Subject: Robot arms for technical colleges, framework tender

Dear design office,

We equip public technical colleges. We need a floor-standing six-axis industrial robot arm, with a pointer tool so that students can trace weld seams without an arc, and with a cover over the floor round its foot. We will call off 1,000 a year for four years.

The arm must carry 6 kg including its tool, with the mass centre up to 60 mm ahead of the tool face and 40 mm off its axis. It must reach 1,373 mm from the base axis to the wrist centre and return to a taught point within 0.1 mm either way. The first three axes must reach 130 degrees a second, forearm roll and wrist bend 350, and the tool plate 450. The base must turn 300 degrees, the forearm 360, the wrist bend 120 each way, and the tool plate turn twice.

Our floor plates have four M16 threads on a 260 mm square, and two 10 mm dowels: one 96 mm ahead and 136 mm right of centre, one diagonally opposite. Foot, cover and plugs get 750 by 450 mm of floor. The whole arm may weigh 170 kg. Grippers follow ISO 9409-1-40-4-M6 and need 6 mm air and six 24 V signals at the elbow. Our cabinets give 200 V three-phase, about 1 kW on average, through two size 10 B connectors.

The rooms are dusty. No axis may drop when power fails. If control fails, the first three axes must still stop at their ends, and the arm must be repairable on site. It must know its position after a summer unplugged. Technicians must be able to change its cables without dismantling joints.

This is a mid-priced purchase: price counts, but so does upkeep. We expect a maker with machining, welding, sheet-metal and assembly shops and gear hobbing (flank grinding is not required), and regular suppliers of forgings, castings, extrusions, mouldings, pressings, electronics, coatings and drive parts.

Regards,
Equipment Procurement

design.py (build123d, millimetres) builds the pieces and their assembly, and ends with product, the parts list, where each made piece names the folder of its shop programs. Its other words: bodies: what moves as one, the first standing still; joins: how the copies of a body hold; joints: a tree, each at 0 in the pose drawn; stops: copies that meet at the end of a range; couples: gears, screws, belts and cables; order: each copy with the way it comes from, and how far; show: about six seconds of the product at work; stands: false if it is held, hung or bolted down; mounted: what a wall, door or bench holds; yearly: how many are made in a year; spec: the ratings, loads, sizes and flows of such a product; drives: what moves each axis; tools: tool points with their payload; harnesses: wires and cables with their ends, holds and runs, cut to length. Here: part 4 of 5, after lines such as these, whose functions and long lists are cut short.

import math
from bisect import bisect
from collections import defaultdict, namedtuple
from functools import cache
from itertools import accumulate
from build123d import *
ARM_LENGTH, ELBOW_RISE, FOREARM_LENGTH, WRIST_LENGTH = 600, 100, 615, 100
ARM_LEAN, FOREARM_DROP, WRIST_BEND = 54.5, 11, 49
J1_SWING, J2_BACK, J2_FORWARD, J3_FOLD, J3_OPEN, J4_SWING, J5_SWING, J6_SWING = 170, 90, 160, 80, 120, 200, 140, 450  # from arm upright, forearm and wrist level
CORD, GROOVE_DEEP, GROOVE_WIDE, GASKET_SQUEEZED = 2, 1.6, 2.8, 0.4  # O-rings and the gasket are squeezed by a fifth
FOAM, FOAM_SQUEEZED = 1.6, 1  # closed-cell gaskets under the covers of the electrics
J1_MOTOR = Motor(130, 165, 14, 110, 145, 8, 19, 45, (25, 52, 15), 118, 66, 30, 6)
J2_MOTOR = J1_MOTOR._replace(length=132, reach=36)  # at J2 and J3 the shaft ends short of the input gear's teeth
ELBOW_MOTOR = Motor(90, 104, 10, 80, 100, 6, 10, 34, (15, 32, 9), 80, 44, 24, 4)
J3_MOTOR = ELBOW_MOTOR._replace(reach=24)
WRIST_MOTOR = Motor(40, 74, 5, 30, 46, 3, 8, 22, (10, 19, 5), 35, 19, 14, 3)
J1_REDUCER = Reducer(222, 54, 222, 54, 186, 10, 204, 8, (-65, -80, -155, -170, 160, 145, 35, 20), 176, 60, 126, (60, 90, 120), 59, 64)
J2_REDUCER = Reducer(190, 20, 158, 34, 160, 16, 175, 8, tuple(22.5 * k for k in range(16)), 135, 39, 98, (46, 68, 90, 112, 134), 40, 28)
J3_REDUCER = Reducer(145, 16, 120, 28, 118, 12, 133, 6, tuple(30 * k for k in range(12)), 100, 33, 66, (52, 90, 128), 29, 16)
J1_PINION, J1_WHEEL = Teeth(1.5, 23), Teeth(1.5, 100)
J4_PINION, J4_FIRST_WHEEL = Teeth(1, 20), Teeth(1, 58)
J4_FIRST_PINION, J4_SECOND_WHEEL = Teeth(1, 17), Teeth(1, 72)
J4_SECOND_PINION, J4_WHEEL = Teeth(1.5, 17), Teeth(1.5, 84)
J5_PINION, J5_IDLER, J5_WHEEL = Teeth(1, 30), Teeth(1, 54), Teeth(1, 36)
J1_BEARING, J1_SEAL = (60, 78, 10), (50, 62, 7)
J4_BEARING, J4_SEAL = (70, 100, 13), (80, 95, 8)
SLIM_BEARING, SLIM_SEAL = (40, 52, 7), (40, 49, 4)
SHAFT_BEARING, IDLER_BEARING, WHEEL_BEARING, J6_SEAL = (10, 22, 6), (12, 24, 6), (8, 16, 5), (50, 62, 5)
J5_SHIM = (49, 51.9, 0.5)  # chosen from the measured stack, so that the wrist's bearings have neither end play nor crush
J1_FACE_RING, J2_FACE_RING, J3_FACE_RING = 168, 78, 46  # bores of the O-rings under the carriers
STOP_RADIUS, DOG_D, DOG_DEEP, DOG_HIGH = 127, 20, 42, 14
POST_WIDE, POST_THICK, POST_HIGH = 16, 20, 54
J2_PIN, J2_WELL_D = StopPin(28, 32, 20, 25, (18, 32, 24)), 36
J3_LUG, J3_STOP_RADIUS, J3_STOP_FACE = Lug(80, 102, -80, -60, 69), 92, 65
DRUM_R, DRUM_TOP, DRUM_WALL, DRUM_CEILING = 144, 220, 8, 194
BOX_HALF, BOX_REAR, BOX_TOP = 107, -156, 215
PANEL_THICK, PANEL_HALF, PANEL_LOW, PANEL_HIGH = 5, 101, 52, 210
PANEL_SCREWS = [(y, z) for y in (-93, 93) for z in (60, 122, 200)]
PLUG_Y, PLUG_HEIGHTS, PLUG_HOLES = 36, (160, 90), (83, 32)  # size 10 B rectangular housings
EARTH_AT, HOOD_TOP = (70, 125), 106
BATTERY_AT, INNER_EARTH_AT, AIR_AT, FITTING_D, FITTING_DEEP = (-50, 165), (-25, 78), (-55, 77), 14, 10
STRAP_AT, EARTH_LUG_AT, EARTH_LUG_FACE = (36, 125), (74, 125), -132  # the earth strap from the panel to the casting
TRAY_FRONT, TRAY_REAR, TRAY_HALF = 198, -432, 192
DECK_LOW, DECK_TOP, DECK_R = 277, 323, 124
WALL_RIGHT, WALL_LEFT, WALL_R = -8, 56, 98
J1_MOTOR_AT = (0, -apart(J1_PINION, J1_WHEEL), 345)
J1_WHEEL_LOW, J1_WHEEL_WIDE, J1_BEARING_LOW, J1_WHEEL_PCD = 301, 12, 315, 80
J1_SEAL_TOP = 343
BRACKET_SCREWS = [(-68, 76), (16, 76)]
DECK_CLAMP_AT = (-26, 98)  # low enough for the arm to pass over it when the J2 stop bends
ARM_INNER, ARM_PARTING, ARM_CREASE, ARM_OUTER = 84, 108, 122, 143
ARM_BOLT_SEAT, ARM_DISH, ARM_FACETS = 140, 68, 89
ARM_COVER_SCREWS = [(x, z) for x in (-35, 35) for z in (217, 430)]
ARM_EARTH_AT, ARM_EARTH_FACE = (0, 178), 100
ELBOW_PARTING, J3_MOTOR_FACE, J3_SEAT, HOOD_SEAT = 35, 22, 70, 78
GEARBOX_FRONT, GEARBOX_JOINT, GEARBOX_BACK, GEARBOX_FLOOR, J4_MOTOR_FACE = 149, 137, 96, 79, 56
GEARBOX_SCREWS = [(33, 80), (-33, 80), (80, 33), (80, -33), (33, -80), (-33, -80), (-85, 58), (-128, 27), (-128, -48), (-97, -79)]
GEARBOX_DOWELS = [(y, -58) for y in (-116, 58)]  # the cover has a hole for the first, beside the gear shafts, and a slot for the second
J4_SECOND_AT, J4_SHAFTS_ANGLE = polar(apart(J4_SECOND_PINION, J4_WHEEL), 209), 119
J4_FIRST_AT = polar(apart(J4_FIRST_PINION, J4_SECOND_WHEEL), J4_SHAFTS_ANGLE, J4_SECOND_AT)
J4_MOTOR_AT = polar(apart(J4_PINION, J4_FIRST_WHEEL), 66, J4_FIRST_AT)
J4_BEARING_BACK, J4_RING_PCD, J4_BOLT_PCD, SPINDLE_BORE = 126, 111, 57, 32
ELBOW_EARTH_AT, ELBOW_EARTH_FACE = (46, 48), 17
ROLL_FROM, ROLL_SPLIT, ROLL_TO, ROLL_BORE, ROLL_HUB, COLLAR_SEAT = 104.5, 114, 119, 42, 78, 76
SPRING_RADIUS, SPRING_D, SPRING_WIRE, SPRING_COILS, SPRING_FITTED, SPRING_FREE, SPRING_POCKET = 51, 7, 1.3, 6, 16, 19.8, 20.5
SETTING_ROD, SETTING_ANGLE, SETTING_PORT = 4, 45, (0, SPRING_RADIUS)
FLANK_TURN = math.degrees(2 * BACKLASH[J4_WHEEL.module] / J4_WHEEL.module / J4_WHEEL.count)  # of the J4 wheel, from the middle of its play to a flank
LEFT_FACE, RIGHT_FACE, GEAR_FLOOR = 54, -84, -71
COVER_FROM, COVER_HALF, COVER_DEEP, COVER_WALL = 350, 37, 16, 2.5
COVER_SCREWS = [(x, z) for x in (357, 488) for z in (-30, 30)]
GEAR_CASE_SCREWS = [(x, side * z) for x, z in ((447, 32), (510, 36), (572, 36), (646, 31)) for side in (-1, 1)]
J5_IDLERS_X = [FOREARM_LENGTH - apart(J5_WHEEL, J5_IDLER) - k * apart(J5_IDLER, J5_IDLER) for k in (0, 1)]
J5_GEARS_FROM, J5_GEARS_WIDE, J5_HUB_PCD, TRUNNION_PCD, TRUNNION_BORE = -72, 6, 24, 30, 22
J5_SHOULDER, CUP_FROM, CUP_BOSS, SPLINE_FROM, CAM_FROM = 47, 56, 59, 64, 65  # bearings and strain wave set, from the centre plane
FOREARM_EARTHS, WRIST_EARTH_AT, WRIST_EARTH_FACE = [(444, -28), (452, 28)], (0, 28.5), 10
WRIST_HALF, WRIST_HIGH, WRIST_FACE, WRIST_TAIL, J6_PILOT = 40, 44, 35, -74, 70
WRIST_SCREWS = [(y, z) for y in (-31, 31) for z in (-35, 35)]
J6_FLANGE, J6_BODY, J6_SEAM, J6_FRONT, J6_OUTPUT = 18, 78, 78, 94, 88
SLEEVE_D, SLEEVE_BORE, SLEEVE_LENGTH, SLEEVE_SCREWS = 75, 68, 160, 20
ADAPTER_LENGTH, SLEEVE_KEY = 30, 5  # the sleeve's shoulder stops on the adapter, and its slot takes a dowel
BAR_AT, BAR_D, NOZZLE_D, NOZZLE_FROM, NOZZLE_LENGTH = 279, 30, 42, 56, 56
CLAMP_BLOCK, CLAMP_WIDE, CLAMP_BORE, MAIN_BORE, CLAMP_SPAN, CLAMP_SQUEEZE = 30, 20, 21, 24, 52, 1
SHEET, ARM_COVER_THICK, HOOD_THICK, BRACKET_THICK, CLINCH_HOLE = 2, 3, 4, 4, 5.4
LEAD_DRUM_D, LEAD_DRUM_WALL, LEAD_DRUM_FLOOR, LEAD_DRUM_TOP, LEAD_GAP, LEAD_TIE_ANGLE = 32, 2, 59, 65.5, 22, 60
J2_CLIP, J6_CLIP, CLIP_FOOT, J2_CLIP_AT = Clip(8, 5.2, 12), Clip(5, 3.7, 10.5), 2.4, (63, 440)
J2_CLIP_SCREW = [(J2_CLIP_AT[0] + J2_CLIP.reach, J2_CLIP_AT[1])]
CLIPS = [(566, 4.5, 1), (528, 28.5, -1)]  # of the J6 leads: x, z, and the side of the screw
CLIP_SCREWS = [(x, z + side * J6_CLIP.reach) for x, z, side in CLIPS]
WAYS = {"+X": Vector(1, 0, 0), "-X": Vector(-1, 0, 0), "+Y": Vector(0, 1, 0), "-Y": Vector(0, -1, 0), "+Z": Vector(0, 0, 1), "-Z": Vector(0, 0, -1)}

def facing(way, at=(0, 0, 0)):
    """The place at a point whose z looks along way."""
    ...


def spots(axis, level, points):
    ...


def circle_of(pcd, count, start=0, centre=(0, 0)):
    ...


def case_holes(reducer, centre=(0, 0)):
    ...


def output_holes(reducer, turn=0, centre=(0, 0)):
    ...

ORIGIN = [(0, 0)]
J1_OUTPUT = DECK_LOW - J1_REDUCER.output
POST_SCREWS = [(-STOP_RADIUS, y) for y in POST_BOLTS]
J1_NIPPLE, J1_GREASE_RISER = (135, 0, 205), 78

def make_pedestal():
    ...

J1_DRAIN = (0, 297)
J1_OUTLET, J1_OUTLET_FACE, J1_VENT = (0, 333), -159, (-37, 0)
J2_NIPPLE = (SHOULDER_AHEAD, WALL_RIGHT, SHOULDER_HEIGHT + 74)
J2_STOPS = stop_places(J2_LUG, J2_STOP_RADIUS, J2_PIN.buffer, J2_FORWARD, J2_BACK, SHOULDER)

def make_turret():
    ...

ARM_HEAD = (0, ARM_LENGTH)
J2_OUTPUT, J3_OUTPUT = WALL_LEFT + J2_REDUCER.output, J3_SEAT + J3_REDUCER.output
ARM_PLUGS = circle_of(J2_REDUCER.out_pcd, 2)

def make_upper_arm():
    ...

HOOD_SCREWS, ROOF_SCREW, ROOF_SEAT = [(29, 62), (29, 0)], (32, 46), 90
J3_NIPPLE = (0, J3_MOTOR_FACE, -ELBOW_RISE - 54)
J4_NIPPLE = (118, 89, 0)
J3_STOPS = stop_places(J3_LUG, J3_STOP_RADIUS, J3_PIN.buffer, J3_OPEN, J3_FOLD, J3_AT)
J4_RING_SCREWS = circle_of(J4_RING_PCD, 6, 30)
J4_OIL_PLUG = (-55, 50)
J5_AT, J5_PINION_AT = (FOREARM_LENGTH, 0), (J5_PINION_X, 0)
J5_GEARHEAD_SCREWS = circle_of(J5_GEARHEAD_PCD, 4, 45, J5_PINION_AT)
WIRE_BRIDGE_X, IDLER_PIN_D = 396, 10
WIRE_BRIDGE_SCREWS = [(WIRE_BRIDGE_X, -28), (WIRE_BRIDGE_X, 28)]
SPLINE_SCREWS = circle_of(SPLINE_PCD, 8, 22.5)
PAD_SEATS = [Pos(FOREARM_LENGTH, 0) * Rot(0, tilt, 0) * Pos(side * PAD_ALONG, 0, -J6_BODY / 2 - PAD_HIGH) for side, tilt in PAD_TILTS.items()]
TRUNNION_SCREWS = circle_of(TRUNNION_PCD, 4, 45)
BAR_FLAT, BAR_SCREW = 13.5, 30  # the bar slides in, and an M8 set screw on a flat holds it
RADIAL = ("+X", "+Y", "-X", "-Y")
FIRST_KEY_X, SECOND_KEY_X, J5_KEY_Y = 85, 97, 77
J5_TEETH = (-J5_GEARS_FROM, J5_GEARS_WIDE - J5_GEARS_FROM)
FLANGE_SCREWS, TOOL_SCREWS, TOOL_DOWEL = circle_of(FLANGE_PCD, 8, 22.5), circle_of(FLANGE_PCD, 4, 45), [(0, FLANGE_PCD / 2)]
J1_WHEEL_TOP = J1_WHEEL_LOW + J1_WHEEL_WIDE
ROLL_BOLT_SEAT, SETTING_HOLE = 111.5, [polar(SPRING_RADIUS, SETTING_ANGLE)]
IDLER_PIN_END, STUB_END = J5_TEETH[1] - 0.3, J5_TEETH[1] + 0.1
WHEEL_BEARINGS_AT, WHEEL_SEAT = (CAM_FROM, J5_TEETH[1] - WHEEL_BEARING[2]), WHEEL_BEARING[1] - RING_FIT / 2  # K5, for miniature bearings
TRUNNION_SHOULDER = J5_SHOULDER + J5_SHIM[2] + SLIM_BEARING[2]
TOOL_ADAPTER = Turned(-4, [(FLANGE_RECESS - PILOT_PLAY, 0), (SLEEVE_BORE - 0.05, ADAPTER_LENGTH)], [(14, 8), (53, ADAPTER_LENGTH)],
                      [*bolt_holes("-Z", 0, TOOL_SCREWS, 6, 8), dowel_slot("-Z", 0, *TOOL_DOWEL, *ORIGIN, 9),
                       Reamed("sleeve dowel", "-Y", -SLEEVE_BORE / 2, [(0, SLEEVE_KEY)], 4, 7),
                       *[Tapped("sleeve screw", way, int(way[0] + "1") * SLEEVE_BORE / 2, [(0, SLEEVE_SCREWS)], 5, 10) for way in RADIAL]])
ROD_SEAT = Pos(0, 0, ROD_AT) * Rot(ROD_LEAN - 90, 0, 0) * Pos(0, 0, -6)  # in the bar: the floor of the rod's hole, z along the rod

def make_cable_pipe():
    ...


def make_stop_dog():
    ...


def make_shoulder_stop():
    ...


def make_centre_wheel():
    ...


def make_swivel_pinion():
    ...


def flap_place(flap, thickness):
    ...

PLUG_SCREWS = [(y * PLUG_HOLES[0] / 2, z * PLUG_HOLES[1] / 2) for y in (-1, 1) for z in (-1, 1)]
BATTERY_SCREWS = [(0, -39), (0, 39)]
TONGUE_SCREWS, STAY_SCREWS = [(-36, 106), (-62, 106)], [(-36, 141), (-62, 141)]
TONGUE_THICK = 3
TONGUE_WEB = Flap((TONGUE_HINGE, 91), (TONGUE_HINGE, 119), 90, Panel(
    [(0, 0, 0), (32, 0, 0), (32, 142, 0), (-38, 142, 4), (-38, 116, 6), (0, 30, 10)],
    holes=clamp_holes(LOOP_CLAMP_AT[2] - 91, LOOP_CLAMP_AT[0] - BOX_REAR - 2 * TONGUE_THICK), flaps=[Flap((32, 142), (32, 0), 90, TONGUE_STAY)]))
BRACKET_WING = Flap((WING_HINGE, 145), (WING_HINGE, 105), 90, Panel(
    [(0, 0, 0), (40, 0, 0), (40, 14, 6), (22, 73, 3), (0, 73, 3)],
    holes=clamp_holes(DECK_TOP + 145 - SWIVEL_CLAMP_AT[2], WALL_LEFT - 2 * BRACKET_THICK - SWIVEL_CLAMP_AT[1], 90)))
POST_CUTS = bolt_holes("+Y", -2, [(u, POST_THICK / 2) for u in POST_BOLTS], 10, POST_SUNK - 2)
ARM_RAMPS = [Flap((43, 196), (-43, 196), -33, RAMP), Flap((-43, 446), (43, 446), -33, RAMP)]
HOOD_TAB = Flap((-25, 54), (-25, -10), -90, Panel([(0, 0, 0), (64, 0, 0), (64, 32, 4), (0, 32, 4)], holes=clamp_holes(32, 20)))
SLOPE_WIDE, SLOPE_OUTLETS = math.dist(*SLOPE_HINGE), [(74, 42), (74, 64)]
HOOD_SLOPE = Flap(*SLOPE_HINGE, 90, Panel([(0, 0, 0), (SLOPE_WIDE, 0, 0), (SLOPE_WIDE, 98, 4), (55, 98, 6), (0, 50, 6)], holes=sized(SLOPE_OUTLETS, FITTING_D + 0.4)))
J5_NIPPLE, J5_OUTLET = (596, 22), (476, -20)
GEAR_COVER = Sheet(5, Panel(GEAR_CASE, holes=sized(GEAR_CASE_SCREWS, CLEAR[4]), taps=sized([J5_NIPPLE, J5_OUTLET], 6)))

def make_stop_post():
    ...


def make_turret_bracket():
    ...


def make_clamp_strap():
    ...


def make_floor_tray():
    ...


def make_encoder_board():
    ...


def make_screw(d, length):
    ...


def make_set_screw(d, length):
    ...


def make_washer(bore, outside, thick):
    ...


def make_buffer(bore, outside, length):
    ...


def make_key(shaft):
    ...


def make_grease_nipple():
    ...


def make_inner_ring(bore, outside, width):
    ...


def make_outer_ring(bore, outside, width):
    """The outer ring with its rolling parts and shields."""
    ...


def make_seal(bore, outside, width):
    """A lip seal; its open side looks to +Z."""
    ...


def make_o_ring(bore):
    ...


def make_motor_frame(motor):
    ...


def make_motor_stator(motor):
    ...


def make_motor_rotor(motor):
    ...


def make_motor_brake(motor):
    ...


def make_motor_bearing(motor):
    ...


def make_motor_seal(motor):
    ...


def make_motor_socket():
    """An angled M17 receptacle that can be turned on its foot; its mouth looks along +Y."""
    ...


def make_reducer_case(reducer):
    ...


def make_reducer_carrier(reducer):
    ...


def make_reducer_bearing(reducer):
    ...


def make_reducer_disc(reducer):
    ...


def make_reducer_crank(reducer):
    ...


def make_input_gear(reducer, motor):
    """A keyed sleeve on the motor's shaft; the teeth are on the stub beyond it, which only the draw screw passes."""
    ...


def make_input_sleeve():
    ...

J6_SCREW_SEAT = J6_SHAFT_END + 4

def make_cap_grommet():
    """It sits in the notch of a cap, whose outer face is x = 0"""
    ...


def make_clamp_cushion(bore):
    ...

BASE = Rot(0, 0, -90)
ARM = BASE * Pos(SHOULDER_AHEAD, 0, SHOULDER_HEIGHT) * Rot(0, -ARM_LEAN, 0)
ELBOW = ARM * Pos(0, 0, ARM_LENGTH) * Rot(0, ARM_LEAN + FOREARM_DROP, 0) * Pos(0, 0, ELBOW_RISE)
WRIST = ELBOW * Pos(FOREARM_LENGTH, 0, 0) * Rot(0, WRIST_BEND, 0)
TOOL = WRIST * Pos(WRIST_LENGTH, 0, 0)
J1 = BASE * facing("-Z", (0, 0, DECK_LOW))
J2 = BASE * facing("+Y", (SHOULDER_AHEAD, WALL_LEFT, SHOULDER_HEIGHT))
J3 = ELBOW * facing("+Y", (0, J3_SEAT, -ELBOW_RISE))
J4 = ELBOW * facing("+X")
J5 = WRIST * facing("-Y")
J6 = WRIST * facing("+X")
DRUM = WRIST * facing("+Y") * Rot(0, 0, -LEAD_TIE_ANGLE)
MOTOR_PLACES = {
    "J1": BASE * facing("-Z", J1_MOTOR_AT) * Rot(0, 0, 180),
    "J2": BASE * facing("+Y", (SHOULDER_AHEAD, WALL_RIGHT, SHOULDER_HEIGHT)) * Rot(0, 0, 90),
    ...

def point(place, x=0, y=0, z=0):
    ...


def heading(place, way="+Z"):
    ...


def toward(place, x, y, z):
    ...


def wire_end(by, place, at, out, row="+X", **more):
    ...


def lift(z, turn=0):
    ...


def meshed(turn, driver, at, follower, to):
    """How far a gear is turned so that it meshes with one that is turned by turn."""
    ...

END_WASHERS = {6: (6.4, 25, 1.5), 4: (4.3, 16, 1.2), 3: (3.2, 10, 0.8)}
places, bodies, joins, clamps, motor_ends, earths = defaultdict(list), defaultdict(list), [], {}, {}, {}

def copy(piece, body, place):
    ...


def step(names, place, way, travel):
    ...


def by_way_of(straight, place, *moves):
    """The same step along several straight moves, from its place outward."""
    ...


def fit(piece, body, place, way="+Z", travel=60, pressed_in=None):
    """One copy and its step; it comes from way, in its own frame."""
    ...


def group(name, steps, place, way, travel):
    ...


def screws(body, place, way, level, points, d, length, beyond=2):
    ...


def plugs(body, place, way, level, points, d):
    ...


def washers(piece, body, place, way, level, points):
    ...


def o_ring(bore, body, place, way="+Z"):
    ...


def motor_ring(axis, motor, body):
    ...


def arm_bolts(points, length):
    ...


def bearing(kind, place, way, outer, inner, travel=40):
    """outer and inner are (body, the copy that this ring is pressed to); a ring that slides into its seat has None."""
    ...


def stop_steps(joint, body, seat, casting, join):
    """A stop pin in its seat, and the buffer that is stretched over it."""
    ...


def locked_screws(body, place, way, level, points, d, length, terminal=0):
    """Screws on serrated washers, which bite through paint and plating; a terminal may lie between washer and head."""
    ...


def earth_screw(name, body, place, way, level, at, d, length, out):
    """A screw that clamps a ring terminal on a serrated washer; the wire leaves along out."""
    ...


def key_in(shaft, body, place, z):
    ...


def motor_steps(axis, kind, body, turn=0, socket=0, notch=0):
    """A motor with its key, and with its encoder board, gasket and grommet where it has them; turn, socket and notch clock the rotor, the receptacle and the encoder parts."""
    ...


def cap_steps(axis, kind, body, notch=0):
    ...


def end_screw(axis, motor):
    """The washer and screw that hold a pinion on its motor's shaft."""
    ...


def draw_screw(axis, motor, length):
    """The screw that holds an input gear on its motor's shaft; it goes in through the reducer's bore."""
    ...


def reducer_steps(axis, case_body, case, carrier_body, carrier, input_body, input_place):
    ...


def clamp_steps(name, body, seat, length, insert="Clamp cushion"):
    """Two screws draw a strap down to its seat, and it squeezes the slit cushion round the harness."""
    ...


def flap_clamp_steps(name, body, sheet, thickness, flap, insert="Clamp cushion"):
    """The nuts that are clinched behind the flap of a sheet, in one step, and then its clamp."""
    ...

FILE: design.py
def swivel_steps():
    """Pedestal, J1 reducer, turret and J1 motor."""
    sleeve = "J1 centre wheel"
    turn = 180 - meshed(0, J1_WHEEL, (0, 0), J1_PINION, J1_MOTOR_AT)
    return [
        {"put": [copy("Pedestal", "base", BASE)]},
        fit("Floor tray", "base", BASE, travel=240),
        fit("Grease nipple", "base", BASE * facing("+X", J1_NIPPLE)),
        fit("Cable pipe", "base", BASE, pressed_in="Pedestal-1"),
        fit("Stop post", "base", BASE * facing("+X", (-STOP_RADIUS - POST_THICK / 2, 0, DRUM_TOP)), "+Y"),
        screws("base", BASE, "+Z", DRUM_TOP + POST_CUTS[0].level, POST_SCREWS, 10, 35),
        o_ring(J1_FACE_RING, "base", BASE * lift(J1_OUTPUT - GROOVE_DEEP / 2)),
        *group("J1 reducer", reducer_steps("J1", "turret", J1, "base", J1, sleeve, BASE), BASE, "+Z", 140),
        screws("base", J1, "-Z", 0, output_holes(J1_REDUCER), 10, 75),
        fit("Centre wheel", sleeve, BASE),
        screws(sleeve, BASE, "+Z", J1_WHEEL_TOP - 5, circle_of(J1_WHEEL_PCD, 6), 5, 12),
        bearing("J1 bearing", BASE * lift(J1_BEARING_LOW), "+Z", ("turret", None), (sleeve, "J1 reducer input-1")),
        *group("turret", [
            {"put": [copy("Turret", "turret", BASE)]},
            fit("J1 seal", "turret", BASE * facing("-Z", (0, 0, J1_SEAL_TOP)), pressed_in="Turret-1"),
            fit("Stop dog", "turret", J1 * Pos(STOP_RADIUS, 0), pressed_in="Turret-1")], BASE, "+Z", 100),
        screws("turret", BASE, "+Z", DECK_TOP, case_holes(J1_REDUCER), 8, 60),
        plugs("turret", BASE, "+Y", DECK_R, [J1_DRAIN], 6),
        plugs("turret", BASE, "-Y", J1_OUTLET_FACE, [J1_OUTLET], 6),
        plugs("turret", BASE, "+Z", J1_MOTOR_AT[2], [J1_VENT], 6),
        motor_ring("J1", J1_MOTOR, "turret"),
        *group("J1 motor", [*motor_steps("J1", "J1 motor", "turret", turn, 40), fit("Swivel pinion", "J1 rotor", MOTOR_PLACES["J1"] * lift(0, turn)),
                            *end_screw("J1", J1_MOTOR)], BASE, "+Z", 220),
        motor_screws("J1", J1_MOTOR, "turret", 30),
    ]


def motor_screws(axis, motor, body, length):
    return screws(body, MOTOR_PLACES[axis], "-Z", -motor.flange, circle_of(motor.pcd, 4, 45), motor.screw, length)


def shoulder_steps():
    """J2 stops, cable bracket, J2 reducer and motor, upper arm."""
    return [
        *[one for at in spots("Y", WALL_LEFT, J2_STOPS) for one in stop_steps("Shoulder", "turret", BASE * facing("+Y", at), "Turret-1", "glue")],
        *group("bracket", [{"put": [copy("Turret bracket", "turret", BASE * facing("-Y", (0, WALL_LEFT, DECK_TOP)))]},
                           *flap_clamp_steps("swivel clamp", "turret", "Turret bracket", BRACKET_THICK, BRACKET_WING, "Main cushion")], BASE, "+Z", 60),
        screws("turret", BASE, "+Z", DECK_TOP + BRACKET_THICK, BRACKET_SCREWS, 6, 12),
        *clamp_steps("turret clamp", "turret", BASE * Pos(*DECK_CLAMP_AT, DECK_TOP), 10),
        *group("J2 reducer", reducer_steps("J2", "turret", J2, "upper arm", ARM * facing("+Y", (0, WALL_LEFT, 0)), "J2 rotor", MOTOR_PLACES["J2"]), J2, "+Z", 80),
        screws("turret", J2, "+Z", J2_REDUCER.flange, case_holes(J2_REDUCER), 8, 35),
        fit("Grease nipple", "turret", BASE * facing("-Y", J2_NIPPLE)),
        fit("Turret clip", "turret", BASE * facing("-Y", *spots("Y", WALL_RIGHT, [J2_CLIP_AT])) * lift(0, -90), "-X"),
        screws("turret", BASE, "-Y", WALL_RIGHT - CLIP_FOOT, J2_CLIP_SCREW, 4, 8),
        motor_ring("J2", J2_MOTOR, "turret"),
        *group("J2 motor", motor_steps("J2", "J2 motor", "turret", socket=45), J2, "-Z", 80),
        motor_screws("J2", J2_MOTOR, "turret", 30),
        draw_screw("J2", J2_MOTOR, 25),
        *group("upper arm", [{"put": [copy("Upper arm", "upper arm", ARM)]},
                             o_ring(J2_FACE_RING, "upper arm", ARM * facing("-Y", (0, J2_OUTPUT + GROOVE_DEEP / 2, 0))),
                             o_ring(J3_FACE_RING, "upper arm", ARM * facing("-Y", (0, J3_OUTPUT + GROOVE_DEEP / 2, ARM_LENGTH)))], ARM, "+Y", 60),
        *arm_bolts(output_holes(J2_REDUCER), 60),
        screws("upper arm", ARM, "+Y", ARM_BOLT_SEAT, [*ARM_PLUGS, ARM_HEAD], 8, 10),  # they close the grease outlets
    ]


ROLL_TURN = 90 - SETTING_ANGLE  # of the split wheel on the spindle: with J4 at zero, its setting holes face the port


def elbow_steps():
    """The elbow housing with the J3 drive and the first two J4 stages, built on the bench and bolted to the arm."""
    second_turn = meshed(ROLL_TURN + FLANK_TURN, J4_WHEEL, (0, 0), J4_SECOND_PINION, J4_SECOND_AT)
    first_turn = meshed(second_turn, J4_SECOND_WHEEL, J4_SECOND_AT, J4_FIRST_PINION, J4_FIRST_AT)
    motor_turn = meshed(first_turn, J4_FIRST_WHEEL, J4_FIRST_AT, J4_PINION, J4_MOTOR_AT) + 90
    housing = "Elbow housing-1"

    def gear_shaft(stage, at, turn, key_x):
        place, body, shaft = J4 * Pos(*at) * lift(0, turn), f"J4 {stage.lower()} shaft", f"{stage} shaft-1"
        return {"group": body, "steps": [
            {"put": [copy(f"{stage} shaft", body, place)]},
            key_in(14, body, place, key_x),
            fit(f"{stage} wheel", body, place, "-Z", pressed_in=shaft),
            *[bearing("Shaft bearing", place * lift(x), way, ("elbow", None), (body, shaft)) for x, way in ((GEARBOX_FLOOR - SHAFT_BEARING[2], "-Z"), (GEARBOX_JOINT, "+Z"))]]}

    bench = [
        {"put": [copy("Elbow housing", "elbow", ELBOW)]},
        *[one for at in spots("Y", J3_STOP_FACE, J3_STOPS) for one in stop_steps("Elbow", "elbow", ELBOW * facing("+Y", at), housing, "press")],
        fit("Slim seal", "elbow", J4 * lift(GEARBOX_FLOOR - SLIM_BEARING[2] - SLIM_SEAL[2] - 1), travel=80, pressed_in=housing),
        *[fit("Dowel", "elbow", J4 * Pos(*at, GEARBOX_JOINT - 10), pressed_in=housing) for at in GEARBOX_DOWELS],
        fit("Grease nipple", "elbow", ELBOW * facing("+Y", J4_NIPPLE)),
        fit("Grease nipple", "elbow", ELBOW * facing("-Y", J3_NIPPLE)),
        motor_ring("J3", ELBOW_MOTOR, "elbow"),
        motor_ring("J4", ELBOW_MOTOR, "elbow"),
        *group("J4 motor", [*motor_steps("J4", "Elbow motor", "elbow", motor_turn, notch=-90), fit("Roll pinion", "J4 rotor", MOTOR_PLACES["J4"] * lift(0, motor_turn)),
                            *end_screw("J4", ELBOW_MOTOR)], J4, "-Z", 140),
        motor_screws("J4", ELBOW_MOTOR, "elbow", 20),
        *group("J4 shafts", [gear_shaft("First", J4_FIRST_AT, first_turn, FIRST_KEY_X), {"put": ["@J4 first shaft"]},  # the two go in together, in mesh
                             gear_shaft("Second", J4_SECOND_AT, second_turn, SECOND_KEY_X), step(["@J4 second shaft"], J4 * lift(0, J4_SHAFTS_ANGLE), "-X", 20)], J4, "+Z", 80),
        *group("J3 reducer", reducer_steps("J3", "elbow", J3, "upper arm", ARM * facing("+Y", (0, J3_SEAT, ARM_LENGTH)) * lift(0, 90), "J3 rotor", MOTOR_PLACES["J3"]),
               J3, "+Z", 70),
        screws("elbow", J3, "+Z", J3_REDUCER.flange, case_holes(J3_REDUCER), 6, 30),
        *group("J3 motor", motor_steps("J3", "J3 motor", "elbow", socket=20), J3, "-Z", 180),
        motor_screws("J3", J3_MOTOR, "elbow", 20),
        draw_screw("J3", J3_MOTOR, 20),
    ]
    return [*group("elbow", bench, J3, "-Z", 40), *arm_bolts(output_holes(J3_REDUCER, 90, ARM_HEAD), 55)]


def wrist_steps():
    unit = [copy("J6 reducer case", "wrist", J6), copy("J6 output bearing", "wrist", J6), copy("J6 wave generator", "J6 rotor", J6 * lift(0, 90)),
            copy("J6 flexspline", "flange", J6), copy("J6 reducer output", "flange", J6)]
    return [
        {"put": unit},
        fit("J6 seal", "wrist", J6 * facing("-Z", (0, 0, J6_FRONT)), "-Z", pressed_in=unit[0]),
        *group("tool flange", [{"put": [copy("Tool flange", "flange", J6)]},  # its dowel is pressed in on the bench, so that the reducer bears no force
                               fit("Dowel", "flange", J6 * Pos(*TOOL_DOWEL[0], WRIST_LENGTH - 9), pressed_in="Tool flange-1")], J6, "+Z", 60),
        screws("flange", J6, "+Z", WRIST_LENGTH - 6, FLANGE_SCREWS, 3, 12),
        *group("J6 motor", motor_steps("J6", "Wrist motor", "wrist"), J6, "-Z", 40),
        motor_screws("J6", WRIST_MOTOR, "wrist", 10),
        screws("J6 rotor", J6, "+Z", J6_SCREW_SEAT, ORIGIN, 3, 10, 45),
        plugs("flange", J6, "+Z", J6_OUTPUT + 3, ORIGIN, 8),
        *group("wrist housing", [{"put": [copy("Wrist housing", "wrist", WRIST)]},
                                 *earth_screw("wrist earth", "wrist", WRIST, "+X", WRIST_EARTH_FACE, WRIST_EARTH_AT, 4, 8, (0, 1, -0.3))], WRIST, "-X", 110),
        screws("wrist", J6, "+Z", WRIST_FACE + J6_FLANGE, WRIST_SCREWS, 5, 30),
    ]


def split_wheel_steps():
    wheel = J4 * lift(0, ROLL_TURN)
    return [
        {"put": [copy("Roll wheel", "forearm", wheel)]},
        step([copy("Wheel spring", "forearm", wheel * lift(ROLL_SPLIT, angle) * facing("+Y", (SPRING_RADIUS, -SPRING_FITTED / 2, 0))) for angle in range(0, 360, 90)], J4, "+Z", 20),
        fit("Sprung wheel", "forearm", wheel * lift(0, 2 * FLANK_TURN), travel=20),
        fit("Wheel collar", "forearm", J4, travel=20, pressed_in="Roll wheel-1"),
    ]


def forearm_steps():
    """The forearm with wrist, J5 drive, spindle and gearbox cover, built on the bench and slid into the elbow."""
    right, left, forearm = ELBOW * facing("-Y"), WRIST * facing("+Y"), "Forearm-1"
    idlers_at, cover_face = [(x, 0) for x in J5_IDLERS_X], GASKET_SQUEEZED + GEAR_COVER.thickness - RIGHT_FACE
    spline = right * Pos(*J5_AT)
    turns = [meshed(-WRIST_BEND, J5_WHEEL, J5_AT, J5_IDLER, idlers_at[0])]
    turns.append(meshed(turns[0], J5_IDLER, idlers_at[0], J5_IDLER, idlers_at[1]))
    pinion = right * Pos(*J5_PINION_AT) * lift(0, meshed(turns[1], J5_IDLER, idlers_at[1], J5_PINION, J5_PINION_AT))

    def idler(n):
        place, body = right * Pos(*idlers_at[n - 1]) * lift(0, turns[n - 1]), f"J5 idler {n}"
        return [fit("Idler pin", "forearm", place, pressed_in=forearm),
                *group(body, [{"put": [copy("Idler", body, place)]},
                              bearing("Idler bearing", place * lift(J5_TEETH[0]), "-Z", (body, f"Idler-{n}"), ("forearm", None))], right, "+Z", 30),
                fit("End washer M4", "forearm", place * lift(J5_TEETH[1]), travel=20),
                screws("forearm", place, "+Z", J5_TEETH[1] + END_WASHERS[4][2], ORIGIN, 4, 8)]

    def cover_screws(side):
        half = [at for at in GEARBOX_SCREWS if side * at[0] > 0]
        return by_way_of(screws("elbow", J4, "+Z", GEARBOX_FRONT - 4, half, 5, 16), ELBOW, (30, 0, 0), (0, 300 * side, 0))

    bench = [
        {"put": [copy("Forearm", "forearm", ELBOW)]},
        *[fit("Slim seal", "forearm", side * lift(J5_SHOULDER - SLIM_SEAL[2] - 0.5), pressed_in=forearm) for side in (J5, left)],
        *[fit("Wrist pad", "forearm", ELBOW * seat, travel=20) for seat in PAD_SEATS],
        *group("wrist", wrist_steps(), ELBOW, "+X", 160),
        bearing("Slim bearing", J5 * lift(J5_SHOULDER), "+Z", ("forearm", forearm), ("wrist", None)),
        fit("Bend hub", "wrist", J5),
        step([copy("J5 circular spline", "forearm", spline), copy("J5 flexspline", "wrist", J5)], J5, "+Z", 40),
        screws("forearm", spline, "+Z", -GEAR_FLOOR - 3, SPLINE_SCREWS, 3, 12),
        screws("wrist", J5, "+Z", CUP_BOSS, circle_of(J5_HUB_PCD, 6), 5, 30),
        fit("Bearing shim", "forearm", left * lift(J5_SHOULDER)),
        bearing("Slim bearing", left * lift(J5_SHOULDER + J5_SHIM[2]), "+Z", ("forearm", forearm), ("wrist", None)),
        fit("Trunnion", "wrist", left),
        screws("wrist", left, "+Z", TRUNNION_SHOULDER, TRUNNION_SCREWS, 3, 25),
        fit("Lead drum", "wrist", DRUM, pressed_in="Trunnion-1"),
        *[fit("Lead clip", "forearm", ELBOW * facing("+Y", (x, LEFT_FACE, z)) * lift(0, 90 + 90 * side)) for x, z, side in CLIPS],
        screws("forearm", ELBOW, "+Y", LEFT_FACE + CLIP_FOOT, CLIP_SCREWS, 4, 8),
        *earth_screw("forearm earth", "forearm", ELBOW, "+Y", LEFT_FACE, FOREARM_EARTHS[0], 4, 8, (-1, 0, 1)),
        *earth_screw("wrist bond", "forearm", ELBOW, "+Y", LEFT_FACE, FOREARM_EARTHS[1], 4, 8, (1, 0, -1)),
        *group("J5 wheel", [
            {"put": [copy("Bend wheel", "J5 wheel", J5)]},
            fit("J5 wave generator", "J5 wheel", J5, "-Z", 20, "Bend wheel-1"),
            *[bearing("Wheel bearing", J5 * lift(z), way, ("J5 wheel", "Bend wheel-1"), ("wrist", None)) for z, way in zip(WHEEL_BEARINGS_AT, ("-Z", "+Z"))]], J5, "+Z", 30),
        fit("End washer M3", "wrist", J5 * lift(STUB_END), travel=20),
        screws("wrist", J5, "+Z", STUB_END + END_WASHERS[3][2], ORIGIN, 3, 6),
        *group("J5 drive", [
            *motor_steps("J5", "Wrist motor", "forearm"),
            step([copy("J5 gearhead case", "forearm", ELBOW), copy("J5 gearhead input", "J5 rotor", MOTOR_PLACES["J5"]), copy("J5 gearhead output", "J5 pinion", pinion)],
                 ELBOW, "+X", 40),
            motor_screws("J5", WRIST_MOTOR, "forearm", 10),
            key_in(8, "J5 pinion", pinion, J5_KEY_Y)], ELBOW, "+Y", 140),
        screws("forearm", right, "+Z", -GEAR_FLOOR - 5, J5_GEARHEAD_SCREWS, 4, 30),
        *idler(1),
        *idler(2),
        fit("Bend pinion", "J5 pinion", pinion, pressed_in="J5 gearhead output-1"),
        fit("Gear gasket", "forearm", right * lift(-RIGHT_FACE)),
        fit("Gear cover", "forearm", right * lift(GASKET_SQUEEZED - RIGHT_FACE)),
        screws("forearm", right, "+Z", cover_face, GEAR_CASE_SCREWS, 4, 16),
        fit("Grease nipple", "forearm", right * Pos(*J5_NIPPLE, cover_face)),
        plugs("forearm", right, "+Z", cover_face, [J5_OUTLET], 6),
        fit("Wire bridge", "forearm", right * lift(-LEFT_FACE - SHEET), "-Z"),
        screws("forearm", ELBOW, "+Y", LEFT_FACE + SHEET, WIRE_BRIDGE_SCREWS, 4, 8),
        *group("spindle", [
            {"put": [copy("Gearbox cover", "elbow", ELBOW)]},
            fit("J4 seal", "elbow", J4 * facing("-Z", (0, 0, J4_BEARING_BACK + J4_BEARING[2] + J4_SEAL[2])), pressed_in="Gearbox cover-1"),
            fit("Spindle", "forearm", J4, travel=100),
            bearing("J4 bearing", J4 * lift(J4_BEARING_BACK), "-Z", ("elbow", None), ("forearm", "Spindle-1"), 90),
            fit("Bearing ring", "elbow", J4, "-Z", 80),
            washers("Sealing ring", "elbow", J4, "+Z", GEARBOX_FRONT - 5, J4_RING_SCREWS),
            screws("elbow", J4, "+Z", GEARBOX_FRONT - 4, J4_RING_SCREWS, 5, 25),
            screws("elbow", J4, "+Z", GEARBOX_FRONT, [J4_OIL_PLUG], 6, 10),
            *group("split wheel", split_wheel_steps(), J4, "-Z", 80)], J4, "-Z", 30),
        screws("forearm", J4, "-Z", ROLL_BOLT_SEAT, circle_of(J4_BOLT_PCD, 8), 6, 50),
        bearing("Slim bearing", J4 * lift(GEARBOX_FLOOR - SLIM_BEARING[2]), "-Z", ("elbow", None), ("forearm", "Spindle-1")),
    ]
    return [*group("forearm", bench, J4, "+Z", 100), *map(cover_screws, (1, -1)), plugs("elbow", ELBOW, "-X", J4_MOTOR_FACE - 4, [SETTING_PORT], 8)]


PANEL = BASE * facing("+X", (BOX_REAR - PANEL_THICK, 0, 0))
SOCKETS = [PANEL * facing("-Z", (PLUG_Y, high, 0)) for high in PLUG_HEIGHTS]
BATTERY, AIR_INLET = [PANEL * facing("-Z", (*at, 0)) for at in (BATTERY_AT, AIR_AT)]
HOOD = ELBOW * facing("-Y", (0, HOOD_SEAT + HOOD_THICK, 0))
AIR_OUTLET, HAND_SOCKET = [HOOD * flap_place(HOOD_SLOPE, HOOD_THICK) * facing(way, (*at, z)) for at, way, z in zip(SLOPE_OUTLETS, ("-Z", "+Z"), (0, HOOD_THICK))]


def bulkhead_steps(piece, body, place, thickness):
    return [fit(piece, body, place, travel=20), fit("Bulkhead nut", body, place * facing("-Z", (0, 0, -thickness)), travel=20)]


def cover_steps():
    """What holds and hides the harness."""
    arm_cover = ARM * facing("-Y", (0, ARM_OUTER + ARM_COVER_THICK, 0))
    panel = [{"put": [copy("Connector panel", "base", PANEL)]}, fit("Cable tongue", "base", PANEL * lift(PANEL_THICK)),
             *locked_screws("base", PANEL, "+Z", PANEL_THICK + TONGUE_THICK, TONGUE_SCREWS + STAY_SCREWS, 5, 8),
             *flap_clamp_steps("tongue", "base", "Cable tongue", TONGUE_THICK, TONGUE_WEB, "Main cushion"),
             *earth_screw("outer stud", "base", PANEL, "-Z", 0, EARTH_AT, 5, 6, (1, 0, -0.3)),
             *earth_screw("stud", "base", PANEL, "+Z", PANEL_THICK, INNER_EARTH_AT, 5, 6, (1, 0, 0)),
             *earth_screw("panel", "base", PANEL, "+Z", PANEL_THICK, STRAP_AT, 5, 6, (-1, 0, 0)), *bulkhead_steps("Air fitting", "base", AIR_INLET, PANEL_THICK),
             fit("Battery case", "base", BATTERY), screws("base", BATTERY, "+Z", 5.5, BATTERY_SCREWS, 4, 10)]
    over_the_rim = [(-30, 0, 0), (0, 0, 16), (-450, 0, 0)]
    for place in SOCKETS:
        unit = [*[copy(part, "base", place) for part in ("Panel socket", "Socket insert", "Plug hood")], *[copy("Plug latch", "base", place * lift(0, turn)) for turn in (0, 180)]]
        panel += [step(unit, place, "+Z", 30), screws("base", place, "+Z", 4, PLUG_SCREWS, 4, 8)]
    hood = {"put": [copy("Elbow hood", "elbow", HOOD)]}
    hood_nuts, *hood_clamp = flap_clamp_steps("elbow clamp", "elbow", "Elbow hood", HOOD_THICK, HOOD_TAB)
    return [
        *earth_screw("pedestal", "base", BASE, "-X", EARTH_LUG_FACE, EARTH_LUG_AT, 5, 8, (0, -1, 0)),
        *earth_screw("elbow earth", "elbow", ELBOW, "-X", ELBOW_EARTH_FACE, ELBOW_EARTH_AT, 5, 10, (-0.3, 0.4, -1)),
        *earth_screw("arm earth", "upper arm", ARM, "+Y", ARM_EARTH_FACE, ARM_EARTH_AT, 5, 10, (0, 0, 1)),
        {"group": "panel", "steps": panel},
        by_way_of({"put": ["@panel"]}, BASE, *over_the_rim),
        by_way_of(screws("base", PANEL, "-Z", 0, PANEL_SCREWS, 5, 12), BASE, *over_the_rim),
        *group("arm cover", [{"put": [copy("Arm cover", "upper arm", arm_cover)]},
                             *flap_clamp_steps("lower arm clamp", "upper arm", "Arm cover", ARM_COVER_THICK, ARM_RAMPS[0]),
                             *flap_clamp_steps("upper arm clamp", "upper arm", "Arm cover", ARM_COVER_THICK, ARM_RAMPS[1])], ARM, "+Y", 40),
        screws("upper arm", ARM, "+Y", ARM_OUTER + ARM_COVER_THICK, ARM_COVER_SCREWS, 8, 16),
        *group("hood", [hood, hood_nuts, *bulkhead_steps("Air fitting", "elbow", AIR_OUTLET, HOOD_THICK), *bulkhead_steps("Hand socket", "elbow", HAND_SOCKET, HOOD_THICK)],
               ELBOW, "+Z", 120),
        screws("elbow", ELBOW, "+Y", HOOD_SEAT + HOOD_THICK, HOOD_SCREWS, 6, 12),
        screws("elbow", ELBOW, "+Z", ROOF_SEAT + HOOD_THICK, [ROOF_SCREW], 6, 12),
        *hood_clamp,
        *cap_steps("J1", "J1 motor", "turret"), *cap_steps("J2", "J2 motor", "turret"),
        *cap_steps("J3", "J3 motor", "elbow"), *cap_steps("J4", "Elbow motor", "elbow", -90),
        fit("Cover gasket", "forearm", ELBOW * facing("+Y", (0, LEFT_FACE, 0))),
        fit("Cable cover", "forearm", ELBOW * Pos(0, FOAM_SQUEEZED, 0), "+Y"),
        *locked_screws("forearm", ELBOW, "+Y", LEFT_FACE + FOAM_SQUEEZED + COVER_WALL, COVER_SCREWS, 4, 12),
    ]

def tool_steps():
    along = TOOL * facing("+X")
    bar = TOOL * facing("+Y", (BAR_AT, 0, 0)) * lift(0, -90)
    return [
        *group("tool adapter", [
            {"put": [copy("Tool adapter", "flange", along)]},
            fit("Small dowel", "flange", along * facing("-Y", (0, 6.8 - SLEEVE_BORE / 2, SLEEVE_KEY)), travel=15, pressed_in="Tool adapter-1")], along, "+Z", 60),
        screws("flange", along, "+Z", TOOL_ADAPTER.inside[0][1], TOOL_SCREWS, 6, 16),
        *group("tool", [
            {"put": [copy("Tool head", "flange", TOOL)]},
            fit("Tool bar", "flange", bar, "-Z", 220),
            fit("Bar screw", "flange", TOOL * facing("-Z", (BAR_AT, 0, -BAR_FLAT - BAR_SCREW)), travel=40),
            fit("Nozzle", "flange", bar, "+Z", 110, "Tool bar-1"),
            fit("Tool neck", "flange", along, "-Z", 30, "Tool head-1"),
            fit("Tool sleeve", "flange", along, "-Z", 40, "Tool neck-1"),
            fit("Pointer rod", "flange", bar * ROD_SEAT, "+Z", 30, "Tool bar-1")], along, "+Z", 40),
        *[fit("Button screw", "flange", along * facing(way, WAYS[way] * SLEEVE_D / 2 + (0, 0, SLEEVE_SCREWS)), travel=15) for way in RADIAL],
    ]


order = [*swivel_steps(), *shoulder_steps(), *elbow_steps(), *forearm_steps(), *cover_steps(), *tool_steps()]

# ================================================================ wiring
# The controller stands in a cabinet of its own; its stop button and door switch drop the contactor that feeds all six amplifiers, and the brakes close.
# Its breaker and fuses protect every rail but the battery's.
#   200 V three-phase, one amplifier an axis, by the power connector and six cores each; at stall torque J1 10 A, J2 8 A, J3 and J4 3 A, J5 and J6 0.9 A.
#     At the axes' top speeds (3,530, 3,760, 3,430, 4,050, 4,000 and 4,330 rpm) these windings give back 171, 171, 138, 163, 129 and 140 V.
#   24 V from the controller's six brake outputs, beside the phases: J1 and J2 0.8 A, J3 and J4 0.4 A, J5 and J6 0.25 A.
#   5 V, 0.1 A an encoder, and its twisted RS-485 pair to the axis card, by the signal connector and a screened cable each.
#     The drain wire of each screen has its own contact in every plug, and is earthed in the cabinet.
#   6 V and its return from the fused battery case to every encoder, 10 microamps each, so that they count turns with the controller off or unplugged.
#   Protective earth goes from the power connector's leading contact to the panel and on to the pedestal, by a core to each motor frame, by 1.5 mm2 each
#     to upper arm, elbow and forearm, and by 0.75 mm2 on to the wrist: 0.05 ohm at the farthest. Serrated washers bond the cable cover.
#   24 V and six signals for the hand, by the signal connector, and its air, by a hose, end on the elbow's hood.
# The arm's cables are torsion cables for 360 degrees a metre at 10 across; J1 and J2 take fine-stranded single wires in sleeves.
POWER_PINS = {"U": "red", "V": "white", "W": "black", "PE": "green-yellow", "BRAKE+": "orange", "BRAKE-": "blue"}
ENCODER_PINS = {"+5V": "red", "GND": "black", "A": "white", "B": "green", "BAT": "yellow", "SCREEN": "grey"}
HAND_PINS = {"+24V": "white", "0V": "brown", "IN1": "green", "IN2": "yellow", "IN3": "grey", "OUT1": "pink", "OUT2": "blue", "OUT3": "red"}
MOTOR_CABLES = {"J3": (0.34, 6), "J4": (0.34, 6), "J5": (0.25, 5.6), "J6": (0.25, 5.6)}  # mm2, across
AXIS_AMPS = {"J1": (10, 0.8), "J2": (8, 0.8), "J3": (3, 0.4), "J4": (3, 0.4), "J5": (0.9, 0.25), "J6": (0.9, 0.25)}  # a phase, the brake


def hold(place, at, along, **how):
    return {"at": point(place, *at), "along": toward(place, *along), **how}


def ring_ends(*names):
    return {name: earths[name] for name in names}


def singles(cores, start, end, size):
    return [[net, f"{start}.{a}", f"{end}.{b}", f"{size} {colour}", load] for net, a, b, colour, load in cores]


def sleeved(*via):
    return {"via": list(via), "cover": "sleeve"}


# The wrist motors' leads are plugged in the forearm: where they leave their unit, their plug, and where the pair lies (y, z). No two plugs are alike.
WRIST_LEADS = {
    "J5 power": (wire_end("lead", ELBOW, (385, 6, 8), (2, 1, 0), "+Z", on="Wrist motor frame-2", pitch=1.5), "Nano-Fit 2x3", (39, 7)),
    "J5 encoder": (wire_end("lead", ELBOW, (366, 4.8, -4), (2, 1, 0), "+Z", on="Wrist motor encoder-2", pitch=1.1), "DF11 2x3", (39, -6)),
    "J6 power": (wire_end("lead", WRIST, (-34, 20, 4), (2, 1, 0), "+Z", on="Wrist motor frame-1", pitch=1.5), "Nano-Fit 2x4", (51, 7)),
    "J6 encoder": (wire_end("lead", WRIST, (-49, 18.8, -4), (2, 1, 0), "+Z", on="Wrist motor encoder-1", pitch=1.1), "DF11 2x4", (51, -7)),
}
WRIST_PLUGS_X, LOOP_Y = 462, 61
UP_THE_DRUM = [point(DRUM, *at) for at in ((-5, -1, 48), (-2, -10, LOOP_Y), (11, -14, LOOP_Y + 0.7))]
leads = {
    "J5": {"name": "J5 leads", "after": "@J5 drive", "ends": {}, "wires": [], "cables": [],
           "holds": {"tie": hold(ELBOW, (425, 9.5, 0), (1, 0, 0), tie="Wrist motor frame-2")},
           "runs": [sleeved("power plug", 100, point(ELBOW, 486, 23, 8), "tie", 42, "power"), sleeved("encoder plug", 102, point(ELBOW, 486, 23, -8), "tie", 65, "encoder")]},
    "J6": {"name": "J6 leads", "after": earths["wrist bond"]["on"], "cables": [],
           "ends": {**ring_ends("wrist bond"), "wrist earth": {**earths["wrist earth"], "after": earths["wrist earth"]["on"]}},
           "wires": [["PE", "wrist bond.1", "wrist earth.1", "0.75 mm2 flex PTFE green-yellow"]],
           "holds": {"fork": hold(DRUM, (-5, -6, 26), (0.4, 0.7, 1)), "drum": hold(DRUM, (LEAD_DRUM_D / 2 + 2.7, 0, LOOP_Y), (0, 1, 0), tie="Lead drum-1"),
                     **{f"clip {n}": hold(ELBOW, (x, LEFT_FACE + J6_CLIP.high, z), (1, 0, 0), by=f"Lead clip-{n}") for n, (x, z, _) in enumerate(CLIPS, 1)}},
           "runs": [["power", 30, "fork"], ["encoder", 45, "fork"], ["wrist earth", 42, "fork"], sleeved("fork", 65, *UP_THE_DRUM, "drum"),
                    sleeved("drum", 210, point(ELBOW, 615, 60.5, -25), point(ELBOW, 560, 59, -31), point(ELBOW, 515, 58, -12), "clip 1"),
                    sleeved("clip 1", 98, point(ELBOW, 585, 58, 17), "clip 2"), ["clip 2", 70, "power plug"], ["clip 2", 80, "encoder plug"], ["clip 2", 75, "wrist bond"]]},
}
arm_wires = [["PE", "power.PE", "stud.1", "2.5 mm2 flex green-yellow"],
             *[["PE", f"power.{pin}", f"{link} earth.1", "1.5 mm2 flex PTFE green-yellow"] for pin, link in enumerate(("arm", "elbow", "forearm"), 37)]]
arm_cables = [{"kind": "black PU hose 6x4", "d": 6, "from": "air in", "to": "air out"},
              {"kind": "8x0.14 torsion robot cable", "d": 4.9, "from": "signal", "to": "hand",
               "cores": [[net, str(36 + pin), str(pin), colour, 0.2] for pin, (net, colour) in enumerate(HAND_PINS.items(), 1)]}]
for n, (axis, (phase_amps, brake_amps)) in enumerate(AXIS_AMPS.items()):
    amps = {**dict.fromkeys("UVW", phase_amps), "BRAKE+": brake_amps, "BRAKE-": brake_amps, "+5V": 0.1, "GND": 0.1, "BAT": 0.00001}
    power, signals = [[[net if net == "PE" or nets is ENCODER_PINS else f"{axis} {net}", str(6 * n + pin), str(pin), colour, amps.get(net, 0.01)]
                       for pin, (net, colour) in enumerate(nets.items(), 1)] for nets in (POWER_PINS, ENCODER_PINS)]
    arm_wires += [["BAT", f"battery.{2 * n + 1}", f"signal.{6 * n + 5}", "AWG26 yellow"], ["GND", f"battery.{2 * n + 2}", f"signal.{6 * n + 2}", "AWG26 black"]]
    arm_cables.append({"kind": "6x0.14 screened twisted-pair torsion robot cable", "d": 4.7, "from": "signal", "to": f"{axis} encoder", "cores": signals})
    if axis in MOTOR_CABLES:
        size, d = MOTOR_CABLES[axis]
        arm_cables.append({"kind": f"6x{size} torsion robot cable", "d": d, "from": "power", "to": f"{axis} power", "cores": power})
    else:
        arm_wires += singles(power[:4], "power", f"{axis} power", "1.5 mm2 flex PTFE") + singles(power[4:], "power", f"{axis} power", "0.5 mm2 flex PTFE")
    for use, cores in (("power", power), ("encoder", signals)) * (axis in leads):
        name, lead = f"{axis} {use}", leads[axis]
        lead["ends"][use], plug, at = WRIST_LEADS[name]
        motor_ends[name], lead["ends"][f"{use} plug"] = [wire_end(plug, ELBOW, (WRIST_PLUGS_X, *at), (side, 0, 0), "+Z", body="forearm", mates=other)
                                                         for side, other in ((-1, f"{axis} leads.{use} plug"), (1, f"Arm harness.{name}"))]
        straight = [[net, pin, pin, *rest] for net, _, pin, *rest in cores]
        pair = [core for core in straight if core[0] in ("A", "B", "SCREEN")]
        lead["wires"] += singles([core for core in straight if core not in pair], f"{use} plug", use, "AWG26 flex" if pair else "AWG24 flex PTFE")
        lead["cables"] += [{"kind": "3x0.08 screened twisted-pair torsion robot cable", "d": 2.2, "from": f"{use} plug", "to": use, "cores": pair}] * bool(pair)

ALL_OPEN = earths["arm earth"]["on"]  # the last piece before the panel, the covers and the caps go on
harnesses = list(leads.values())
harnesses.insert(0, {
    "name": "Arm harness", "after": ALL_OPEN,
    "ends": {
        **{name: wire_end("heavy-duty", place, (0, 0, -10), (0, 0, -1), on=f"Panel socket-{n}", drawn=f"Socket insert-{n}", amps=10, fitted_in_place=True, keyed="coding pins")
           for n, name, place in zip((1, 2), ("signal", "power"), SOCKETS)},
        "battery": wire_end("JST PHD 2x6", BATTERY, (0, 0, -6), (0, 0, -1), on="Battery case-1"),
        **ring_ends("stud", "arm earth", "elbow earth", "forearm earth"),
        "air in": wire_end("fitting", AIR_INLET, (0, 0, -FITTING_DEEP), (0, 0, -1), on="Air fitting-1"),
        "air out": wire_end("fitting", AIR_OUTLET, (0, 0, -FITTING_DEEP), (0, 0, -1), on="Air fitting-2"),
        "hand": wire_end("solder", HAND_SOCKET, (0, 0, FITTING_DEEP - HOOD_THICK), (0, 0, 1), on="Hand socket-1", pitch=1.2, fitted_in_place=True),
        **motor_ends,
    },
    "holds": {
        "J2 clip": hold(BASE, *spots("Y", WALL_RIGHT - J2_CLIP.high, [J2_CLIP_AT]), (0, 0, 1), by="Turret clip-1"),
        "elbow fork": hold(ELBOW, (-20, 57, 14), (-1, -1.4, -0.4)),
        "bridge": hold(ELBOW, (WIRE_BRIDGE_X, 46.5, 0), (1, 0.12, 0), tie="Wire bridge-1"),
        **clamps,
        **{name: {**clamps[name], "after": cover}
           for name, cover in (("tongue", "@panel"), ("lower arm clamp", "@arm cover"), ("upper arm clamp", "@arm cover"), ("elbow clamp", "@hood"))},
    },
    "runs": [
        {"via": ["power", 175, point(BASE, -85, -10, 92), "tongue"], "cover": "ties"},
        {"via": ["signal", 195, point(BASE, -85, -5, 122), "tongue"], "cover": "ties"},
        ["air in", 140, "tongue"], ["battery", 115, "signal"], ["power", 65, "stud"],
        # Half a rising turn, clear of the floor, leads onto the J1 axis.
        sleeved("tongue", 525, *[point(BASE, *at) for at in ((29, -52, 81), (45, 8, 78), (20, 45, 107), (2, 5, 180), (0, 0, 250))], "swivel clamp"),
        sleeved("swivel clamp", 170, point(BASE, -35, -5, 505), "J1 power"),
        ["swivel clamp", 240, point(BASE, -50, -10, 520), point(BASE, -110, -60, 520), "J1 grommet", 39.3, "J1 encoder"],
        sleeved("swivel clamp", 145, point(BASE, 30, -14, 500), "J2 clip"), sleeved("J2 clip", 105, "J2 power"),
        ["J2 clip", 245, point(BASE, 80, -40, 370), point(BASE, 125, -120, 345), "J2 grommet", 39.3, "J2 encoder"],
        {"via": ["swivel clamp", 330, point(BASE, -38, 8, 512), point(BASE, -74, 10, 465), point(BASE, -45, 25, 385), "turret clamp"], "cover": "ties"},
        ["lower arm clamp", 140, point(ARM, 15, 112, 225), "arm earth"],
        {"via": ["turret clamp", 400, point(BASE, 43, 174, 312), point(BASE, 106, 182, 432), "lower arm clamp"], "cover": "grey sleeve"},
        {"via": ["lower arm clamp", 380, point(ARM, 0, 112, 320), "upper arm clamp"], "cover": "ties"},
        {"via": ["upper arm clamp", 330, point(ARM, 25, 225, 624), "elbow clamp"], "cover": "grey sleeve"},
        ["elbow clamp", 55, "elbow fork"], ["elbow clamp", 102, "air out"], ["elbow clamp", 120, "hand"], ["elbow clamp", 70, "elbow earth"],
        ["elbow fork", 120, "J3 power"], ["elbow fork", 240, "J3 grommet", 19.2, "J3 encoder"],
        ["elbow fork", 68, "J4 power"], ["elbow fork", 104, "J4 grommet", 19.2, "J4 encoder"],
        sleeved("elbow fork", 540, point(ELBOW, -40, 15, 4), point(ELBOW, 40, 0, 0), point(ELBOW, 200, 0, 0), point(ELBOW, 330, 28, 0), "bridge"),
        *[["bridge", 62 if "power" in name else 65, name] for name in WRIST_LEADS], ["bridge", 50, "forearm earth"],
    ],
    "wires": arm_wires, "cables": arm_cables})

harnesses.append({"name": "Earth strap", "after": ALL_OPEN, "wires": [["PE", "panel.1", "pedestal.1", "4 mm2 flex green-yellow"]],
                  "ends": ring_ends("panel", "pedestal"),
                  "runs": [["panel", 120, point(BASE, -135, -5, 125), "pedestal"]]})

# To the controller and the building's earth: down through the tray, and out along the floor under its rear skirt.
CABLES_END = TRAY_REAR - 25
harnesses += [{"name": f"Controller {name} cable", "runs": [["plug", length, "floor"]], "cables": [{"kind": f"ready-made {name} cable", "d": 13, "from": "plug", "to": "floor"}],
               "ends": {"plug": wire_end("heavy-duty", place, (0, 0, HOOD_TOP), (0, 0, 1), on=f"Panel socket-{n}", drawn=f"Plug hood-{n}", keyed="coding pins"),
                        "floor": wire_end("open", BASE, (CABLES_END, PLUG_Y + aside, 8), (1, 0, 0), "+Y")}}
              for n, name, place, aside, length in zip((1, 2), ("signal", "power"), SOCKETS, (-14, 14), (265, 220))]
harnesses.append({"name": "Earth lead", "wires": [["PE", "stud.1", "floor.1", "6 mm2 green-yellow"]],
                  "ends": {"stud": earths["outer stud"],
                           "floor": wire_end("open", BASE, (CABLES_END, PLUG_Y + 34, 4), (1, 0, 0), "+Y")},
                  "runs": [["stud", 370, point(BASE, -220, 100, 140), point(BASE, -285, 90, 115), point(BASE, -330, 72, 45), "floor"]]})


# ================================================================ axes
ELBOW_FOLD = ARM_LEAN + FOREARM_DROP
RANGES = {"J1": (-J1_SWING, J1_SWING), "J2": (ARM_LEAN - J2_BACK, ARM_LEAN + J2_FORWARD), "J3": (ELBOW_FOLD - J3_FOLD, ELBOW_FOLD + J3_OPEN),
          "J4": (-J4_SWING, J4_SWING), "J5": (WRIST_BEND - J5_SWING, WRIST_BEND + J5_SWING), "J6": (-J6_SWING, J6_SWING)}


def hinge(name, on, moves, place, way="+Z"):
    return {"name": name, "type": "hinge", "on": on, "moves": moves, "at": point(place), "axis": heading(place, way), **({"range": list(RANGES[name])} if name in RANGES else {})}


def geared(follows, drive, follower, driver, between):
    return {"follows": follows, "drive": drive, "ratio": -driver.count / follower.count, "between": between}


def reduced(follows, drive, ratio, between):
    return {"follows": follows, "drive": drive, "ratio": ratio, "between": between, "unit": True}


def copies(piece, shape):
    return [place * shape for place in places[piece]]


if __name__ == "__main__":
    assembly = Compound(children=[
        *copies("Pedestal", make_pedestal()),  # Pedestal
        *copies("Floor tray", make_floor_tray()),  # Floor tray
        *copies("Grease nipple", make_grease_nipple()),  # Grease nipple
        *copies("Cable pipe", make_cable_pipe()),  # Cable pipe
        *copies("Stop post", make_stop_post()),  # Stop post
        *copies("Screw M10x35", make_screw(10, 35)),  # Screw M10x35
        *copies("O-ring 168", make_o_ring(168)),  # O-ring 168
        *copies("J1 reducer case", make_reducer_case(J1_REDUCER)),  # J1 reducer case
        *copies("J1 reducer carrier", make_reducer_carrier(J1_REDUCER)),  # J1 reducer carrier
        *copies("J1 reducer input", make_input_sleeve()),  # J1 reducer input
        *copies("J1 reducer main bearing", make_reducer_bearing(J1_REDUCER)),  # J1 reducer main bearing
        *copies("J1 reducer disc", make_reducer_disc(J1_REDUCER)),  # J1 reducer disc
        *copies("J1 reducer crank", make_reducer_crank(J1_REDUCER)),  # J1 reducer crank
        *copies("O-ring 182", make_o_ring(182)),  # O-ring 182
        *copies("Screw M10x75", make_screw(10, 75)),  # Screw M10x75
        *copies("Centre wheel", make_centre_wheel()),  # Centre wheel
        *copies("Screw M5x12", make_screw(5, 12)),  # Screw M5x12
        *copies("J1 bearing outer ring", make_outer_ring(*J1_BEARING)),  # J1 bearing outer ring
        *copies("J1 bearing inner ring", make_inner_ring(*J1_BEARING)),  # J1 bearing inner ring
        *copies("Turret", make_turret()),  # Turret
        *copies("J1 seal", make_seal(*J1_SEAL)),  # J1 seal
        *copies("Stop dog", make_stop_dog()),  # Stop dog
        *copies("Shoulder stop", make_shoulder_stop()),  # Shoulder stop
        *copies("Shoulder buffer", make_buffer(*J2_PIN.buffer)),  # Shoulder buffer
        *copies("Main cushion", make_clamp_cushion(MAIN_BORE)),  # Main cushion
        *copies("Screw M8x60", make_screw(8, 60)),  # Screw M8x60
        *copies("Grease plug M6", make_set_screw(6, 6)),  # Grease plug M6
        *copies("O-ring 106", make_o_ring(106)),  # O-ring 106
        *copies("J1 motor frame", make_motor_frame(J1_MOTOR)),  # J1 motor frame
        *copies("J1 motor stator", make_motor_stator(J1_MOTOR)),  # J1 motor stator
        *copies("J1 motor brake", make_motor_brake(J1_MOTOR)),  # J1 motor brake
        *copies("J1 motor rotor", make_motor_rotor(J1_MOTOR)),  # J1 motor rotor
        *copies("J1 motor bearing", make_motor_bearing(J1_MOTOR)),  # J1 motor bearing
        *copies("J1 motor seal", make_motor_seal(J1_MOTOR)),  # J1 motor seal
        *copies("Key 6", make_key(19)),  # Key 6
        *copies("J1 motor socket", make_motor_socket()),  # J1 motor socket
        *copies("Encoder board", make_encoder_board()),  # Encoder board
        *copies("Cap grommet", make_cap_grommet()),  # Cap grommet
        *copies("Screw M3x6", make_screw(3, 6)),  # Screw M3x6
        *copies("Swivel pinion", make_swivel_pinion()),  # Swivel pinion
        *copies("End washer M6", make_washer(*END_WASHERS[6])),  # End washer M6
        *copies("Screw M6x12", make_screw(6, 12)),  # Screw M6x12
        *copies("Screw M8x30", make_screw(8, 30)),  # Screw M8x30
        *copies("Turret bracket", make_turret_bracket()),  # Turret bracket
        *copies("Clamp cushion", make_clamp_cushion(CLAMP_BORE)),  # Clamp cushion
        *copies("Clamp strap", make_clamp_strap()),  # Clamp strap
        *copies("J2 reducer case", make_reducer_case(J2_REDUCER)),  # J2 reducer case
        *copies("J2 reducer carrier", make_reducer_carrier(J2_REDUCER)),  # J2 reducer carrier
        *copies("J2 reducer input", make_input_gear(J2_REDUCER, J2_MOTOR)),  # J2 reducer input
        *copies("J2 reducer main bearing", make_reducer_bearing(J2_REDUCER)),  # J2 reducer main bearing
        *copies("J2 reducer disc", make_reducer_disc(J2_REDUCER)),  # J2 reducer disc
        *copies("J2 reducer crank", make_reducer_crank(J2_REDUCER)),  # J2 reducer crank
        *copies("O-ring 156", make_o_ring(156)),  # O-ring 156
        *copies("Screw M8x35", make_screw(8, 35)),  # Screw M8x35
        *copies("J2 motor frame", make_motor_frame(J2_MOTOR)),  # J2 motor frame
        *copies("J2 motor stator", make_motor_stator(J2_MOTOR)),  # J2 motor stator
        *copies("J2 motor brake", make_motor_brake(J2_MOTOR)),  # J2 motor brake
        *copies("J2 motor rotor", make_motor_rotor(J2_MOTOR)),  # J2 motor rotor
        *copies("J2 motor bearing", make_motor_bearing(J2_MOTOR)),  # J2 motor bearing
        *copies("J2 motor seal", make_motor_seal(J2_MOTOR)),  # J2 motor seal
        *copies("J2 motor socket", make_motor_socket()),  # J2 motor socket
        *copies("Screw M6x25", make_screw(6, 25)),  # Screw M6x25
        *copies("Upper arm", make_upper_arm()),  # Upper arm
